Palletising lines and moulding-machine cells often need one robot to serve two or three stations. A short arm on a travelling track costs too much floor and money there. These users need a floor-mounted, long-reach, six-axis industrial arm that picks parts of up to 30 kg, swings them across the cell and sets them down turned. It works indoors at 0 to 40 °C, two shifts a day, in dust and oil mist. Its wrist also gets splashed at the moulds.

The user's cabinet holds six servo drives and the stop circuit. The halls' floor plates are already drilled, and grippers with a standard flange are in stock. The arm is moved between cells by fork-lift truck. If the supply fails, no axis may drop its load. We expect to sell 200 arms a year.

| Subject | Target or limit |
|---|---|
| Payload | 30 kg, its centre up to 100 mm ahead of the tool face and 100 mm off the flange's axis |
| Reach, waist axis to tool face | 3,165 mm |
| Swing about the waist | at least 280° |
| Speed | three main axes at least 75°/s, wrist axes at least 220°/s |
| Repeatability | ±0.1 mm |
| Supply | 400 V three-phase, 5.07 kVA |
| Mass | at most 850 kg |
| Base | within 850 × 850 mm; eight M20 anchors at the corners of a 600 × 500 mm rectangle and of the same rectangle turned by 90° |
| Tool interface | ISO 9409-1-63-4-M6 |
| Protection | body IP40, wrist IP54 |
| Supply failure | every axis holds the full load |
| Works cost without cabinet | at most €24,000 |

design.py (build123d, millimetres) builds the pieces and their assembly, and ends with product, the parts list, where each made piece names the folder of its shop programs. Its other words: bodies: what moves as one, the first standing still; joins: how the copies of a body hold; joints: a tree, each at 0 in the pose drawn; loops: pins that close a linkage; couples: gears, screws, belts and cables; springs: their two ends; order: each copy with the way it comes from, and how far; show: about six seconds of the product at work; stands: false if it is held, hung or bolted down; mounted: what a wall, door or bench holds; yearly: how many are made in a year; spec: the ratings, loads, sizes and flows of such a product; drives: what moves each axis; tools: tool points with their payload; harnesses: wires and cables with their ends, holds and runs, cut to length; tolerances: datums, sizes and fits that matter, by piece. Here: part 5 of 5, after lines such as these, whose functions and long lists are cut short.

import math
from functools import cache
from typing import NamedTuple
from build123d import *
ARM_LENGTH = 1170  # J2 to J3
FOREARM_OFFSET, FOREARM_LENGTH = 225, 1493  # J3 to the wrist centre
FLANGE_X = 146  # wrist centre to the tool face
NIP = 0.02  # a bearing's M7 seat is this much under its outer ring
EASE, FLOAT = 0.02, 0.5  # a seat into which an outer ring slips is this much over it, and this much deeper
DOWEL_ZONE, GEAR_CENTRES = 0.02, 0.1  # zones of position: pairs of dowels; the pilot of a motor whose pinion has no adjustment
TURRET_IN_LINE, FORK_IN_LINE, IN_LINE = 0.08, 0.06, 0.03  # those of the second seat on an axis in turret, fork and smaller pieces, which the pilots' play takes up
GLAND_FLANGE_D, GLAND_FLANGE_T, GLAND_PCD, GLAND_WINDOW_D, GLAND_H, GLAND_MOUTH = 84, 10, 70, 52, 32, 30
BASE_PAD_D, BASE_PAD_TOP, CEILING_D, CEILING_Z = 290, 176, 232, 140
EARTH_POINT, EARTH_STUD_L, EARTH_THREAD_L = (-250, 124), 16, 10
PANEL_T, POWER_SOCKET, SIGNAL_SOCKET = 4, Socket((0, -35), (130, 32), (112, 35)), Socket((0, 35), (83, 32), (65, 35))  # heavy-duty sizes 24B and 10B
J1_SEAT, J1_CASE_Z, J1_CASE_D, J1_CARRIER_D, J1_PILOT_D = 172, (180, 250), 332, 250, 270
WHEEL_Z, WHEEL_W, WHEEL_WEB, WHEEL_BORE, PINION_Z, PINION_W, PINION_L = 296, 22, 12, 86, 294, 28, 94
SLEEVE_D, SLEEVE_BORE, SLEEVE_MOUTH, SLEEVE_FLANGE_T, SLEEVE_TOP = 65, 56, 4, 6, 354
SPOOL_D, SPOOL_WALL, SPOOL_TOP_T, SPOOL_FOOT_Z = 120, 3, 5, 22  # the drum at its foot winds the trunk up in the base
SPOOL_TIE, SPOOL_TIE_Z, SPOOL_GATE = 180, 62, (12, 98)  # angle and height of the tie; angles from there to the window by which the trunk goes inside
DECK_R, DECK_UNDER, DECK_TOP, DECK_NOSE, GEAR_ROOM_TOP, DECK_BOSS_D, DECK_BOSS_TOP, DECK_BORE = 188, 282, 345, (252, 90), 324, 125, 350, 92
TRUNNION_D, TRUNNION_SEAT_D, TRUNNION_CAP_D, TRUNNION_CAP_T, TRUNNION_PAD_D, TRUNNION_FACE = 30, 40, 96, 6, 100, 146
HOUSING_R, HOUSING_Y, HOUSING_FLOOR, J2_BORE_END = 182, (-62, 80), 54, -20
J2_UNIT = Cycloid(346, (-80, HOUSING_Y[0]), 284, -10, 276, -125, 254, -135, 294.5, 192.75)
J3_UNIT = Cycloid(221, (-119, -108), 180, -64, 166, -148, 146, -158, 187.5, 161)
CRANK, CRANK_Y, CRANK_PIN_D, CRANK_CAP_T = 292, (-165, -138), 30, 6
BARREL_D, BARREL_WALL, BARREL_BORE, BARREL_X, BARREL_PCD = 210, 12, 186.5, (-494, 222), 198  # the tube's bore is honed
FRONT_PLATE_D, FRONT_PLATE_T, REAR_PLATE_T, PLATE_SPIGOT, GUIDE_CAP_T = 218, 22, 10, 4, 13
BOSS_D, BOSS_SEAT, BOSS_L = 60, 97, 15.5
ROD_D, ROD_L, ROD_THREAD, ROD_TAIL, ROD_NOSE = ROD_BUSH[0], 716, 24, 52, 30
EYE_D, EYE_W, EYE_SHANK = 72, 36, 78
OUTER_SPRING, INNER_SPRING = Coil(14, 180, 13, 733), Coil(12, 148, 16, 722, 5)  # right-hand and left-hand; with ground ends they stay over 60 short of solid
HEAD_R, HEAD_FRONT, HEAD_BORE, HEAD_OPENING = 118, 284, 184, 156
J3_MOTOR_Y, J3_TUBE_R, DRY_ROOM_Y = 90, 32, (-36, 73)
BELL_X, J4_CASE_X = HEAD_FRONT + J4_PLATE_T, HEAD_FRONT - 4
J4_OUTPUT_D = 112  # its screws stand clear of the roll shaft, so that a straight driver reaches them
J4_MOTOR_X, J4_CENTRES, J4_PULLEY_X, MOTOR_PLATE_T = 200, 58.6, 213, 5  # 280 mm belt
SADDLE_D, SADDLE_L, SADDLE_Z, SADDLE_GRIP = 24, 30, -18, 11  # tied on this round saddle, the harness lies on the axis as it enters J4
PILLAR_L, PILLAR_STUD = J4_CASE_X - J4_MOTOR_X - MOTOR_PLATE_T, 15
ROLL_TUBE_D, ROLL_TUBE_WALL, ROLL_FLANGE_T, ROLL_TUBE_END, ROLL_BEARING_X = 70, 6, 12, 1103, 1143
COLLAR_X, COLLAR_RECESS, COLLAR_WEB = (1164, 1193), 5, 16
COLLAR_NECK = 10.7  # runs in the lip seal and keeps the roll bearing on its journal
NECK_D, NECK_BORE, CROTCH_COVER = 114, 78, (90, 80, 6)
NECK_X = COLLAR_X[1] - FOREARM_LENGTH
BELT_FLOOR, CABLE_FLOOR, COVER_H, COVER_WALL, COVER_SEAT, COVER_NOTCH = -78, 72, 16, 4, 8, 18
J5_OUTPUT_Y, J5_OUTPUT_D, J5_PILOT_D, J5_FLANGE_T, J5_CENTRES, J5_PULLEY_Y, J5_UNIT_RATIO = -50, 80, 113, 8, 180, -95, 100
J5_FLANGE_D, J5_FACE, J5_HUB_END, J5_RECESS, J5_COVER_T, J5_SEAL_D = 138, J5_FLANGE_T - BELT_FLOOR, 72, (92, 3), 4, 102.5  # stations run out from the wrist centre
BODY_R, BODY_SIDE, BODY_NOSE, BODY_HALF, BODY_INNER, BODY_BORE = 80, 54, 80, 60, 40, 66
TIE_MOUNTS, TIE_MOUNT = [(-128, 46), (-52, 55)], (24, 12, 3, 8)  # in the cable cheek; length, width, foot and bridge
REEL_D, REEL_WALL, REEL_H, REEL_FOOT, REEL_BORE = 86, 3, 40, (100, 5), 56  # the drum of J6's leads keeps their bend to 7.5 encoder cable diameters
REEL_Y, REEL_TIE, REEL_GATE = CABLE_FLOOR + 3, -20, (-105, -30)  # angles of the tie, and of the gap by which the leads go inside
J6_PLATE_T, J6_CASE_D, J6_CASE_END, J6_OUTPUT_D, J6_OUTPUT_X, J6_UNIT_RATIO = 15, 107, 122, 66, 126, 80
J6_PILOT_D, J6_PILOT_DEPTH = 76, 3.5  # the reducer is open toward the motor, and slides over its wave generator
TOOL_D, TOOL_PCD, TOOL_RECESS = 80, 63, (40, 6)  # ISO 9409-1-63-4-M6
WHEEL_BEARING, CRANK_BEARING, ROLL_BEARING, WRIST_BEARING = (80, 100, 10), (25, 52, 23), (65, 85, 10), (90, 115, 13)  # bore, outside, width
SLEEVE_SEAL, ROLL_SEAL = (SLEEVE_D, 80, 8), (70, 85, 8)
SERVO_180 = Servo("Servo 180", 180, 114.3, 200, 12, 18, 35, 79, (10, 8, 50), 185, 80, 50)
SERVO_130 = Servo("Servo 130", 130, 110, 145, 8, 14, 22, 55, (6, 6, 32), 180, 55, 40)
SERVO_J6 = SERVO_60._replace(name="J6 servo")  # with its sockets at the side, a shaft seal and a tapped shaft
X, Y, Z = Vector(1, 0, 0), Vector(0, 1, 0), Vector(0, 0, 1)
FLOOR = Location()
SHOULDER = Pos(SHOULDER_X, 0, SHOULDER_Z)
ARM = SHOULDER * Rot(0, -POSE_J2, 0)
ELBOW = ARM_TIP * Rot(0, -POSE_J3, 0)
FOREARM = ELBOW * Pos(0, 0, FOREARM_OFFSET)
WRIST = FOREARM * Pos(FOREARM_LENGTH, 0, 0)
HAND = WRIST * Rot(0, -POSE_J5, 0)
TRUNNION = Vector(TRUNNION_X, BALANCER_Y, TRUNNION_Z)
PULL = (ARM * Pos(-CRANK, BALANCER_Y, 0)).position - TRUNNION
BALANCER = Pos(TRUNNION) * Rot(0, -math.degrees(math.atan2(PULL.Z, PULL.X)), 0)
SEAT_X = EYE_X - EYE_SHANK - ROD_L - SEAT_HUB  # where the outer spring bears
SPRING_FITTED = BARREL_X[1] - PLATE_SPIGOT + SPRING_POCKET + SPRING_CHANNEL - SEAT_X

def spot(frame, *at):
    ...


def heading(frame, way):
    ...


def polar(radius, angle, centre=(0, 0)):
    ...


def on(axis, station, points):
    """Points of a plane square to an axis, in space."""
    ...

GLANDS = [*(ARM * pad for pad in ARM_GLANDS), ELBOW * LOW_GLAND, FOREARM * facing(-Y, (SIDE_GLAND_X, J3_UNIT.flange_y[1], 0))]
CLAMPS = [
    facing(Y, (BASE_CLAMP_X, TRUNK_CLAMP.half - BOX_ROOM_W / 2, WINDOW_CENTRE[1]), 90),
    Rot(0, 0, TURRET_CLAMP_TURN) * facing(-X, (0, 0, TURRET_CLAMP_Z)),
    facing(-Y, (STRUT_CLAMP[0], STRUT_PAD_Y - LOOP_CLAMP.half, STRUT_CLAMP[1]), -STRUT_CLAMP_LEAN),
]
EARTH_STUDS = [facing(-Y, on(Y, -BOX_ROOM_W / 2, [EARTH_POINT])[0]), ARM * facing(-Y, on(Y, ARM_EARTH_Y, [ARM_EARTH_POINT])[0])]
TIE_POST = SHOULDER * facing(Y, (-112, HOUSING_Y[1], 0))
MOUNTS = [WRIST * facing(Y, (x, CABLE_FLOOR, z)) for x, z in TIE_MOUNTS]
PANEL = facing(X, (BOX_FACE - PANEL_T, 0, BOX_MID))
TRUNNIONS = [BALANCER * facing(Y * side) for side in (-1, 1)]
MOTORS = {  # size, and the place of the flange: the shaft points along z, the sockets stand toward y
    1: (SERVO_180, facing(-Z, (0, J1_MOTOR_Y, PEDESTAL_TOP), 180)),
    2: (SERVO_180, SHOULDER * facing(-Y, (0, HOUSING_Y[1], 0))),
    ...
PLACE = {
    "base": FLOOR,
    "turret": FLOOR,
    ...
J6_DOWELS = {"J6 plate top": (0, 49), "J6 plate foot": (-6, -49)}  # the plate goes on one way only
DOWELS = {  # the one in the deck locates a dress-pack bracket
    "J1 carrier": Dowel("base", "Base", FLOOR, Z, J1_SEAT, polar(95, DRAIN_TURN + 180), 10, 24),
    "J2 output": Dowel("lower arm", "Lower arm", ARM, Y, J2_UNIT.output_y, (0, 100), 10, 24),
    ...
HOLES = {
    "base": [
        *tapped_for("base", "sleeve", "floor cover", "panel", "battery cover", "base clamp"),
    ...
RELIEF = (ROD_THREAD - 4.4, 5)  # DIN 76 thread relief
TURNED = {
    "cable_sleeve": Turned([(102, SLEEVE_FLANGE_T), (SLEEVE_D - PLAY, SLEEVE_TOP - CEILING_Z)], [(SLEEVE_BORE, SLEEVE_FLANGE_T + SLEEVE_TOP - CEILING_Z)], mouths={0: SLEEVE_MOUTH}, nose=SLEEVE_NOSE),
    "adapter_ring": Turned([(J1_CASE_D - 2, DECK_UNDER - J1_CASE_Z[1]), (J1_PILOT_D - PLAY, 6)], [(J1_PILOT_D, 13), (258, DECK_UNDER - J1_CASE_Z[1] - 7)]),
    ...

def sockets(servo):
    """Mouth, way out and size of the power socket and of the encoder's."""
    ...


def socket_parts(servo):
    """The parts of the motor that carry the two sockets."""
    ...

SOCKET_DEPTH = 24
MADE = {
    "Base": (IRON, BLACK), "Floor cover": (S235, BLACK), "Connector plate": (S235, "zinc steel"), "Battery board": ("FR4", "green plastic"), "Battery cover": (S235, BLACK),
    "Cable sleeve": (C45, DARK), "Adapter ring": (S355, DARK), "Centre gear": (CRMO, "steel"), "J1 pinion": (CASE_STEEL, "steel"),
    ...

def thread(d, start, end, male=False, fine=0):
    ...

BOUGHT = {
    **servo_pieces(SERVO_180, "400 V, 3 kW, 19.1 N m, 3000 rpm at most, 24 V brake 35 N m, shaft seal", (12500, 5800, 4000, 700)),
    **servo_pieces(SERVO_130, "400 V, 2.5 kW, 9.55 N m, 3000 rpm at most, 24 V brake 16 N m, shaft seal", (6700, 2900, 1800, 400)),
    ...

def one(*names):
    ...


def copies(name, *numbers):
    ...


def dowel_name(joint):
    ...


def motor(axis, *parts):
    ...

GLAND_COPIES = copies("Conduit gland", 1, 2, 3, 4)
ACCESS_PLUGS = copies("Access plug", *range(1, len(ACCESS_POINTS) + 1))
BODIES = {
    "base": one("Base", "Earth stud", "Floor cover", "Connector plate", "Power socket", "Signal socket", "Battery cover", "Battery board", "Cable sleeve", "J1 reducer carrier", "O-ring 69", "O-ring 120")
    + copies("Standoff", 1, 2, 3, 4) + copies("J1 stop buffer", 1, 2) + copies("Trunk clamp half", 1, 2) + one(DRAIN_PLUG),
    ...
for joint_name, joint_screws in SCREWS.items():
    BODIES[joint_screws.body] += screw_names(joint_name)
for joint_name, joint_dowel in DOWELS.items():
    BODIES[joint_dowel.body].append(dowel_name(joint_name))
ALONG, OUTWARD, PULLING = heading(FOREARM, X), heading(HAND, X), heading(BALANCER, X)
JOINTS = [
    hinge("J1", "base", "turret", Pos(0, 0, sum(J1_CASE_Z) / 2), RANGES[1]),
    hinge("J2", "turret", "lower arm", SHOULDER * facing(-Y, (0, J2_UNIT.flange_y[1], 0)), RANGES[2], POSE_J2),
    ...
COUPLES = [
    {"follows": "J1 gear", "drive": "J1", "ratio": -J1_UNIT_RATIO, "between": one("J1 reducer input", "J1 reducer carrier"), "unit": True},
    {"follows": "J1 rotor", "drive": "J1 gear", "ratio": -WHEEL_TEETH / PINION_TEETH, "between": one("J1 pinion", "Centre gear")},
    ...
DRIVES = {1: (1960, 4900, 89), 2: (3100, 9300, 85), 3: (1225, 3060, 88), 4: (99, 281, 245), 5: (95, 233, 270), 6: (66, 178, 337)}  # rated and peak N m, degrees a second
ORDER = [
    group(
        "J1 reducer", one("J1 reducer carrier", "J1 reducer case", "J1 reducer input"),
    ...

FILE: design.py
# The cabinet feeds the arm through two sockets; its two-channel stop circuit takes the torque off all six drives and drops the brake rail.
#   Rail                      Source                      Load                                     Reached by
#   400 V three-phase PWM     drives 1 and 2              11.9 A each, 35.7 A peak                 40 A contacts of the power socket, AWG14, M23 plugs
#   400 V three-phase PWM     drive 3                     6.8 A, 20.4 A peak                       40 A contacts, AWG16, M23 plug
#   400 V three-phase PWM     drive 4; drives 5 and 6     2.6 A, 7.8 A peak; 1.6 A, 4.8 A peak     16 A contacts, AWG20, Mini-Fit plugs
#   24 V brakes               one relay output an axis    1.3, 1.3, 0.9, 0.5, 0.3 and 0.3 A        power socket, AWG22, in the motors' plugs
#   5 V and RS-485            each drive's encoder port   0.1 A an encoder                         signal socket, two pairs an axis in a screen that joins drive and motor frame
#   3.6 V backup              battery board               0.05 mA an encoder while switched off    the third pair
# Outside the castings all motor wires lie in the riser tube or in polyamide conduit, with Y pieces at the branches.
FEEDS = {1: (14, 11.9, 1.3), 2: (14, 11.9, 1.3), 3: (16, 6.8, 0.9), 4: (20, 2.6, 0.5), 5: (20, 1.6, 0.3), 6: (20, 1.6, 0.3)}  # AWG, motor and brake amps
ENCODER_CORES = [("5V", "red", 0.1), ("0V", "black", 0.1), ("SD+", "blue", 0.01), ("SD-", "violet", 0.01), ("SCREEN", "grey", 0), ("BAT", "orange", 0.001), ("GND", "brown", 0.001)]
M23_PINS = ["U", "V", "PE", "BK+", "BK-", "W"]  # the 5 + PE power insert: its third place is the leading earth contact
WRIST_AXES = (5, 6)


def net_name(axis, net):
    return net if net in ("PE", "GND") else f"J{axis}_{net}"


def power_wires(axis, start, first_pin, end):
    gauge, amps, brake = FEEDS[axis]
    cores = [("U", gauge, "red", amps), ("V", gauge, "white", amps), ("W", gauge, "black", amps), ("PE", gauge, "green-yellow", 0), ("BK+", 22, "yellow", brake), ("BK-", 22, "blue", brake)]
    pins = M23_PINS if MOTORS[axis][0].square > 100 else [net for net, *_ in cores]
    return [[net_name(axis, net), f"{start}.{first_pin + k}", f"{end}.{pins.index(net) + 1}", f"AWG{size} PTFE flex 600 V {colour}", load] for k, (net, size, colour, load) in enumerate(cores)]


def encoder_cable(axis, start, first_pin):
    """The screen's drain wire has a contact of its own in every plug; the long cables to the wrist have thicker cores."""
    cores = [[net_name(axis, net), str(first_pin + k), str(k + 1), colour, amps] for k, (net, colour, amps) in enumerate(ENCODER_CORES)]
    return {"kind": f"3x2x{0.25 if axis in WRIST_AXES else 0.14} screened robot cable with drain wire", "d": 5.7, "from": start, "to": f"e{axis}", "cores": cores}


def encoder_tails(axis):
    """Behind the connector plate each cable's jacket ends: two pairs and the drain wire go to the signal socket, one pair to the battery board."""
    pins = [*(f"signal.{6 * axis - 5 + k}" for k in range(5)), f"battery.{2 * axis - 1}", f"battery.{2 * axis}"]
    return [[net_name(axis, net), pins[k], f"strip.{7 * axis - 6 + k}", f"AWG26 PTFE flex {colour}", amps] for k, (net, colour, amps) in enumerate(ENCODER_CORES)]


def motor_ends(*axes):
    ends = {}
    for axis in axes:
        servo, place = MOTORS[axis]
        for kind, (mouth, out, _), by, part in zip("me", sockets(servo), ("M23 6", "M17 7") if servo.square > 100 else SMALL_PLUGS, socket_parts(servo)):
            ends[f"{kind}{axis}"] = {"on": motor(axis, part)[0], "by": by, "at": spot(place, mouth), "out": heading(place, out), "row": heading(place, X if out.Z else Y), "fitted_in_place": axis in (3, 4)}
    return ends


def socket_end(name, socket, pitch, **rating):
    """Its contacts are crimped on and latch into the insert, a row of six for each axis"""
    place = PANEL * Pos(*socket.centre, SOCKET_DEPTH)
    return {"on": f"{name} socket-1", "by": "spring", "at": place.position, "out": X, "pins": {str(k + 1): spot(place, pitch * (3 - k // 6), 4.5 * (k % 6 - 2.5), 0) for k in range(42)}, **rating}


def elbow_plugs(sense, own, mates):
    """One side of the four plug pairs behind the rear cover, where the wrist's harness parts from the arm's."""
    plugs = zip((f"{kind}{axis}" for axis in WRIST_AXES for kind in "me"), 2 * SMALL_PLUGS, (-51, -31, 9, -11))
    return {own.format(name): {"by": by, "body": "elbow", "at": spot(FOREARM, 100, y, -30), "out": ALONG * sense, "row": Y, "mates": mates.format(name), "keyed": f"{'black' if '5' in name else 'white'} housings", "fitted_in_place": sense < 0} for name, by, y in plugs}


def hold(frame, at, along, **how):
    return {**how, "at": spot(frame, *at), "along": heading(frame, along)}


def via(frame, *points):
    return [spot(frame, *point) for point in points]


def spiral(frame, axis, angles, radii, stations, step=45):
    """Points of a coil about an axis, from its start to its end."""
    count = round(abs(angles[1] - angles[0]) / step)
    places = ([start + (end - start) * k / count for start, end in (radii, angles, stations)] for k in range(count + 1))
    return [spot(frame, *on(axis, station, [polar(radius, angle)])) for radius, angle, station in places]


def braided(*stations):
    return {"via": list(stations), "cover": "braid"}


def in_conduit(bore, *stations):
    return {"via": list(stations), "cover": f"conduit {bore}"}


SMALL_PLUGS = ("Mini-Fit 2x3", "Micro-Fit 2x4")
HARNESSES = [
    {
        "name": "Arm",
        "after": "Loop clamp half-1",
        "ends": {
            "power": socket_end("Power", POWER_SOCKET, 14.7, amps=40),
            "signal": socket_end("Signal", SIGNAL_SOCKET, 7, amps=10),
            "earth": {"on": "Earth stud-1", "by": "ring M5", "at": spot(EARTH_STUDS[0], 0, 0, -EARTH_STUD_L), "out": -X, "row": Y},
            "bond": {"on": "Earth stud-2", "by": "ring M5", "at": spot(EARTH_STUDS[1], 0, 0, -EARTH_STUD_L), "out": heading(ARM, -Z), "row": Y},
            "battery": {"board": "Battery board-1", "ref": "J1"},
            "strip": {"by": "strip", "at": spot(CLAMPS[0], 0, 72, 0), "along": X},
            **motor_ends(1, 2, 3, 4),
            **elbow_plugs(-1, "{}", "Wrist.{}_in"),
        },
        "holds": {
            "cores": hold(FLOOR, (-308, -24, 118), Vector(0, 0.8, 0.6)),
            "box": hold(CLAMPS[0], (0, 32, 0), -Y),
            "base": hold(CLAMPS[0], (0, 0, 0), Y, by="Trunk clamp half-1"),
            "drum": hold(PLACE["trunk_drum"], (SPOOL_D / 2 + 10.8, 0, SPOOL_TIE_Z), Y, tie="Trunk drum-1"),
            "turret": hold(CLAMPS[1], (0, 0, 0), Y, by="Trunk clamp half-3"),
            "waist": hold(CLAMPS[1], (0, -35, 0), -Y),
            "post": hold(TIE_POST, (-17.5, 0, PILLAR_L - 8), Vector(0, -0.28, 0.96), tie="Motor pillar-5"),
            "motors": hold(TIE_POST, (-17.5, -5, PILLAR_L + 26), Z),
            "strut": hold(CLAMPS[2], (0, 0, 0), Y, by="Loop clamp half-1"),
            **{f"gland{k}": hold(GLANDS[k - 1], (0, 0, GLAND_FLANGE_T + 12), Z, by=GLAND_COPIES[k - 1]) for k in (1, 2, 3)},
            "hatch": hold(ARM, (20, -256, 490), Z),
            "elbow": hold(ELBOW, (10, 10, 88), Vector(0.8, 0, 0.6)),
            "head": hold(FOREARM, (48, -15, -80), Z),
        },

        "runs": [
            ["power", 150, "earth"], ["power", 125, "box"], ["signal", 55, "cores"], ["cores", 45, "strip", 40, "box"],
            braided("battery", 230, *via(FLOOR, (-250, 45, 85), (-235, 20, 70), (-270, 20, 85), (-295, 20, 125)), "cores"),  # slack to take the cover off and turn it
            # J1 bends the trunk and never twists it: the drum winds and unwinds a greased spiral on the floor cover
            braided("box", 32, "base", 1490, *via(FLOOR, (-140, -72, 85)), *spiral(FLOOR, Z, (-120, SPOOL_TIE + 240), (140, 85), (40, 32)), "drum"),
            braided("drum", 560, *via(PLACE["trunk_drum"], (38, 42, 66), (2, 30, 85), (0, 0, 150), (0, 0, 400)), "turret"),
            {"via": ["turret", 35, "waist"], "cover": "shrink"},  # a breakout boot takes both conduits
            in_conduit(15, "waist", 325, *via(FLOOR, (45, 42, 610), (120, 58, 622), (165, 92, 650), (200, 108, 666)), "post", 35, "motors"),
            in_conduit(10, "motors", 175, "m1"), in_conduit(10, "motors", 215, "m2"), ["motors", 175, "e1"], ["motors", 260, "e2"],
            in_conduit(19, "waist", 118, "strut", 1000, *via(FLOOR, (45, 15, 800), (-55, 110, 925), (-20, 105, 1030), (80, -5, 960)), "gland1"),
            braided("gland1", 295, *via(ARM, (45, -215, 335), (35, -250, 430)), "hatch", 525, *via(ARM, (0, -250, 615), (0, -255, 860)), "gland2"), ["hatch", 120, "bond"],
            in_conduit(19, "gland2", 770, *via(ELBOW, (-27, -62, -243), (-60, 10, -320), (-150, 30, -410), (-235, 10, -375), (-175, -5, -265)), "gland3"),
            braided("gland3", 270, *via(ELBOW, (-62, -5, -45), (-72, 0, 10), (-40, 5, 60)), "elbow"),
            braided("elbow", 265, *via(ELBOW, (54, 60, 140), (48, 130, 132)), "m3"), ["elbow", 315, *via(ELBOW, (34, 60, 135), (30, 120, 120), (8, 170, 95)), "e3"],
            braided("elbow", 325, *via(FOREARM, (40, 30, -60), (-20, 30, -10), (-30, 0, 50)), "m4"), ["elbow", 320, *via(FOREARM, (40, 20, -60), (-20, 20, -10), (-30, 0, 50)), "e4"],
            braided("elbow", 79, "head"), ["head", 85, "m5"], ["head", 75, "e5"], ["head", 80, "m6"], ["head", 73, "e6"],
        ],
        "wires": [["PE", "power.42", "earth.1", "2.5 mm2 green-yellow"], ["PE", "power.41", "bond.1", "AWG18 PTFE flex 600 V green-yellow"]]  # both start at the leading earth contact of the socket's frame
        + [wire for axis in FEEDS for wire in power_wires(axis, "power", 6 * axis - 5, f"m{axis}") + encoder_tails(axis)],
        "cables": [encoder_cable(axis, "strip", 7 * axis - 6) for axis in FEEDS],
    },
    {
        "name": "Wrist",  # it twists along the roll shaft for J4, and winds and unwinds in a coil on the cable drum for J5
        "after": "Loop clamp half-1",
        "ends": {**elbow_plugs(1, "{}_in", "Arm.{}"), **motor_ends(*WRIST_AXES)},
        "holds": {
            "roll": hold(FOREARM, (J4_MOTOR_X - SADDLE_L / 2, 0, 0), X, tie="Tie saddle-1"),
            "cheek": hold(WRIST, (-215, 84, 36), Vector(0.8, 0.6, 0)),
            **{f"mount{k + 1}": hold(mount, (-TIE_MOUNT[0] / 4, 0, TIE_MOUNT[3] + 4.2), X, tie=f"Tie mount-{k + 1}") for k, mount in enumerate(MOUNTS)},
            "coil": hold(PLACE["cable_drum"] * Rot(0, -REEL_TIE, 0), (REEL_D / 2 + 4.2, REEL_H - 4, 0), -Z, tie="Cable drum-1"),
        },
        "runs": [
            ["m5_in", 105, "roll"], ["e5_in", 95, "roll"], ["m6_in", 85, "roll"], ["e6_in", 87, "roll"],
            braided("roll", 1178, *via(WRIST, (-300, 0, 0), (-250, 0, 10), (-224, 40, 28)), "cheek"),
            ["cheek", 90, *via(WRIST, (-190, 108, 22)), "m5"], ["cheek", 98, *via(WRIST, (-180, 108, 10)), "e5"],
            braided("cheek", 88, "mount1", 77, "mount2", 948, *spiral(WRIST, Y, (85, -465), (60, 58), (84, 97)), *spiral(WRIST, Y, (-530, -665), (58, 54), (104, 112)), "coil"),
            *(["coil", length, *via(HAND, (22, 111, -34), (-10, 102, z - 30), (-20, 75, z - 4)), end] for z, length, end in ((10, 149, "e6"), (-10, 140, "m6"))),
        ],
        "wires": [wire for axis in WRIST_AXES for wire in power_wires(axis, f"m{axis}_in", 1, f"m{axis}")],
        "cables": [encoder_cable(axis, f"e{axis}_in", 1) for axis in WRIST_AXES],
    },
]


def bored(datum, *seats):
    """A piece's seating face, and the bores and pilots that centre its reducers, motors and bearings; the first is the second datum, and a fourth number is a zone of position."""
    return {"general": "ISO 2768-mK", "datums": [list(datum), list(seats[0][0])], "features": [dict(zip(("at", "d", "size", "position"), (list(at), *rest))) for at, *rest in seats]}


def dowel_seats(holes):
    return [(hole.at + hole.way * 3, hole.d, "H7", DOWEL_ZONE) for hole in holes]


def fitted(name, face, outside=(), inside=()):
    """A turned piece's fits, as (step, band); it seats on the face at this (radius, z)."""
    seats = []
    for steps, fits in ((TURNED[name].outside, outside), (TURNED[name].inside, inside)):
        seats += [((steps[k][0] / 2, 0, sum(length for _, length in steps[:k]) + steps[k][1] / 2), steps[k][0], band) for k, band in fits]
    return bored((*polar(face[0], 7), face[1]), *seats)


TOLERANCES = {
    "Base": bored((0, J1_CARRIER_D / 2 - 5, J1_SEAT), (Z * (J1_SEAT + 2), J1_CARRIER_D, "H7"), (Z * (CEILING_Z + 5), SLEEVE_D, "H8")),
    "Turret": bored(
        (J1_PILOT_D / 2 + 2, 0, DECK_UNDER), (Z * (DECK_UNDER + 2), J1_PILOT_D, "H7"), (Z * (GEAR_ROOM_TOP + 5), WHEEL_BEARING[1] + EASE, "JS7", TURRET_IN_LINE), (Z * (DECK_BOSS_TOP - 8), DECK_BORE, "H8"),
        (spot(SHOULDER, 0, HOUSING_Y[0] + 5, 0), J2_UNIT.pilot_d, "H7"), (spot(MOTORS[1][1], 0, 0, 2), SERVO_180.pilot_d, "H7", GEAR_CENTRES), (spot(MOTORS[2][1], 0, 0, 2), SERVO_180.pilot_d, "H7"),
        *((spot(side, 0, 0, TRUNNION_FACE - 5), TRUNNION_SEAT_D, "H7") for side in TRUNNIONS),
    ),
    "Lower arm": bored(
        (J2_UNIT.output_d / 2 - 3, J2_UNIT.output_y, 0), *(((0, unit.output_y + 3, z), unit.output_d, "H7") for unit, z in ((J2_UNIT, 0), (J3_UNIT, ARM_LENGTH))),
        ((-CRANK, CRANK_Y[0] + 5, 0), CRANK_PIN_D, "H7"),
    ),
    "Elbow housing": bored(
        (J3_UNIT.pilot_d / 2 + 2, J3_UNIT.flange_y[1], 0), (Y * (J3_UNIT.flange_y[1] + 5), J3_UNIT.pilot_d, "H7"), (Y * (J3_MOTOR_Y - 2), SERVO_130.pilot_d, "H7"),
        ((HEAD_FRONT - 2, 0, FOREARM_OFFSET), HEAD_BORE, "H7"),
    ),
    "Forearm": bored((BELL_X, HEAD_BORE / 2 + 2, 0), (X * (BELL_X + 2), HEAD_BORE, "H7"), (X * (ROLL_BEARING_X + 5), ROLL_BEARING[1] - NIP, "JS7")),
    "Wrist fork": bored((-J5_PILOT_D, BELT_FLOOR, 0), (Y * (BELT_FLOOR + 5), J5_PILOT_D, "H7"), (Y * (CABLE_FLOOR - 5), WRIST_BEARING[1] + EASE, "JS7", FORK_IN_LINE), (X * (NECK_X + 2), NECK_BORE, "H7")),
    "Wrist body": bored(
        (J5_OUTPUT_D / 2 - 2, J5_OUTPUT_Y, 0), (Y * (J5_OUTPUT_Y - 2), J5_OUTPUT_D, "H7"), (Y * (BODY_SIDE - 2), BODY_BORE, "H7", IN_LINE),
        *dowel_seats(DOWELS[joint].tight("wrist_body") for joint in J6_DOWELS),
    ),
    "Rod eye": bored((EYE_D / 2 - 3, 0, EYE_W), (Z * (EYE_W / 2), CRANK_BEARING[1] - NIP, "JS7")),
    "J6 plate": bored(
        (J6_CASE_D / 2 - 3, 0, J6_PLATE_T), (Z * (J6_PLATE_T - 2), J6_PILOT_D, "H7"), (Z * 5, SERVO_J6.pilot_d, "H7", IN_LINE),
        *dowel_seats(DOWELS[joint].easy("j6_plate") for joint in J6_DOWELS),
    ),
    "Adapter ring": fitted("adapter_ring", (J1_PILOT_D / 2 + 2, 0), [(1, "js7")], [(0, "H7")]),
    "Cable sleeve": fitted("cable_sleeve", (SLEEVE_D / 2 + 6, SLEEVE_FLANGE_T), [(1, "js8")]),
    "Seal cap": bored((*polar(DECK_BORE / 2 + 6, 7), 10), ((TURNED["seal_cap"].outside[0][0] / 2, 0, 8), TURNED["seal_cap"].outside[0][0], "js8"), ((SLEEVE_SEAL[1] / 2, 0, 4), SLEEVE_SEAL[1], "H8")),
    "Centre gear": fitted("centre_gear", (WHEEL_BORE / 2 + 3, 0), inside=[(0, "H7")]),
    "J1 pinion": fitted("j1_pinion", (SERVO_180.shaft_d / 2 + 6, PINION_L), inside=[(2, "H7")]),
    "Crank pin": fitted("crank_pin", (CRANK_PIN_D / 2 + 2, CRANK_CAP_T), [(1, "js7"), (2, "h6")]),
    "Trunnion pin": fitted("trunnion_pin", (TRUNNION_SEAT_D / 2 + 5, TRUNNION_CAP_T), [(1, "js7"), (2, "js7")]),
    "Trunnion boss": fitted("trunnion_boss", (BOSS_D / 2 - 3, 0), inside=[(0, "H7")]),
    "Front plate": fitted("front_plate", (BARREL_D / 2 - 3, PLATE_SPIGOT), inside=[(1, "H7")]),
    "Guide cap": fitted("guide_cap", (43, 0), inside=[(2, "H8")]),
    "Balancer rod": fitted("balancer_rod", (ROD_D / 2 - 3, ROD_TAIL), [(3, "js6")]),
    "J4 plate": fitted("j4_plate", (HEAD_BORE / 2 + 2, 4), [(0, "js7"), (2, "js7")], [(0, "H7")]),
    "Roll flange": fitted("roll_flange", (J4_OUTPUT_D / 2 - 15, 3), [(0, "js6")]),
    "Roll stub": fitted("roll_stub", (ROLL_BEARING[0] / 2 - 2, TURNED["roll_stub"].length), [(2, "js6")]),
    "Collar": fitted("collar", (ROLL_BEARING[0] / 2 - 2, COLLAR_NECK + COLLAR_RECESS), [(2, "js7"), (0, "h9")], [(0, "JS7")]),
    "J5 input cover": fitted("j5_input_cover", (J5_RECESS[0] / 2 + 2, J5_RECESS[1]), [(0, "js7")], [(1, "JS7")]),
    "Wrist trunnion": fitted("wrist_trunnion", (BODY_BORE / 2 + 2, 4), [(0, "js7"), (1, "js6")]),
    "Tool flange": fitted("tool_flange", (TOOL_D / 2 - 3, TURNED["tool_flange"].length), [(0, "js7"), (1, "h8")], [(1, "H7")]),
}

product = {
    "name": "Long-reach six-axis industrial robot arm, 30 kg",
    "yearly": 200,
    "pieces": {**{name: {"folder": name.lower().replace(" ", "_"), "material": material, "finish": finish} for name, (material, finish) in MADE.items()}, **BOUGHT},
    "bodies": BODIES,
    "joins": [
        *(["Barrel-1", piece, "weld"] for piece in (*copies("Trunnion boss", 1, 2), "Lifting pad-1")),  # MAG fillets
        *(["Roll tube-1", piece, "weld"] for piece in one("Roll flange", "Roll stub")),  # full-penetration butts, TIG root, crack-tested: a range of 45 MPa at most, where category 71 lasts at 52
        ["Riser tube-1", "Riser flange-1", "weld"],  # a TIG fillet of 2
        *([plug, "Forearm-1", "press"] for plug in (*ACCESS_PLUGS, "Mastering plug-1")),
        ["Mastering plug-2", "Wrist fork-1", "press"],
        *([f"Trunnion bush-{k}", f"Trunnion boss-{k}", "press"] for k in (1, 2)),
        *([standoff, "Battery cover-1", "press"] for standoff in copies("Standoff", 1, 2, 3, 4)),
        *([dowel_name(joint), f"{dowel.piece}-1", "press"] for joint, dowel in DOWELS.items()),
        *([*one(piece, seat), "press"] for piece, seat in (  # the lip seals and the J1 reducer's journal come oversize, and are drawn nominal
            ("Rod bush", "Front plate"), ("Cable guard", "Roll flange"), ("Guide ring", "Spring seat"), ("Sleeve lip seal", "Seal cap"), ("Roll lip seal", "Forearm"), ("Rod wiper seal", "Guide cap"),
            ("Gear bearing inner ring", "J1 reducer input"), ("Input bearing inner ring", "J5 wave generator"), ("Pilot bearing inner ring", "J5 wave generator"), ("Crank bearing outer ring", "Rod eye"),
            ("Roll bearing inner ring", "Roll stub"), ("Roll bearing outer ring", "Forearm"), ("Wrist bearing inner ring", "Wrist trunnion"),
        )),
        ["Blanking plug-1", GLAND_COPIES[3], "press"],  # the gland's nut squeezes its seal onto the plug
    ],
    "joints": JOINTS,
    "loops": [{"between": ["rod", "lower arm"], "at": TRUNNION + PULL, "axis": Y}],
    "couples": COUPLES,
    "springs": [
        {"copy": copy, "from": ["rod", spot(BALANCER, SEAT_X + coil.step, 0, 0)], "to": ["barrel", spot(BALANCER, SEAT_X + SPRING_FITTED, 0, 0)]}
        for copy, coil in zip(one("Balancer spring", "Inner spring"), (OUTER_SPRING, INNER_SPRING))
    ],
    "drives": [{"joint": f"J{k}", "by": motor(k, "stator", "rotor"), "rated": rated, "peak": peak, "speed": speed, "brake": True} for k, (rated, peak, speed) in DRIVES.items()],
    "tools": [{"on": "Tool flange-1", "at": spot(HAND, FLANGE_X, 0, 0), "payload_kg": 30}],
    "harnesses": HARNESSES,
    "tolerances": TOLERANCES,
    "order": ORDER,
    "show": [
        {"move": {"J1": -70, "J2": -70, "J3": 10, "J5": -91}, "seconds": 1.5},
        {"move": {"J2": -35, "J3": 5, "J5": -121}, "seconds": 0.8},
        {"move": {"J1": 90, "J6": 180}, "seconds": 2},
        {"move": {"J2": -85, "J3": 35, "J5": -101}, "seconds": 1},
        {"move": {"J1": 30, "J2": -30, "J3": 15, "J4": 150, "J5": 30}, "seconds": 1.2},
        {"move": {"J1": 0, "J2": 0, "J3": 0, "J4": 0, "J5": 0, "J6": 0}, "seconds": 1},
    ],
    "stands": False,
    "mounted": ["Base-1"],
    "spec": {"grams": 738000, "volts": 400, "watts": 5070, "ip": 40, "mates": [["Tool flange-1", "PCD 63"]]},
}
ROD_END = TURNED["balancer_rod"].length
product["pieces"]["Balancer rod"]["threads"] = [thread(ROD_THREAD, Vector(), Z * TURNED["balancer_rod"].outside[0][1], True), thread(ROD_THREAD, Z * ROD_END, Z * (ROD_END - ROD_NOSE + RELIEF[1]), True)]
product["pieces"]["Motor pillar"]["threads"] = [thread(8, Z * (PILLAR_L + PILLAR_STUD), Z * (PILLAR_L + 2.65), True)]
for piece_name in ("Rod eye", "J4 plate", "Motor pillar"):
    piece_entry = product["pieces"][piece_name]
    piece_entry["threads"] = piece_entry.get("threads", []) + [thread(h.d, h.at, h.at + h.way * h.depth) for h in HOLES[piece_entry["folder"]] if h.kind == "tap"]
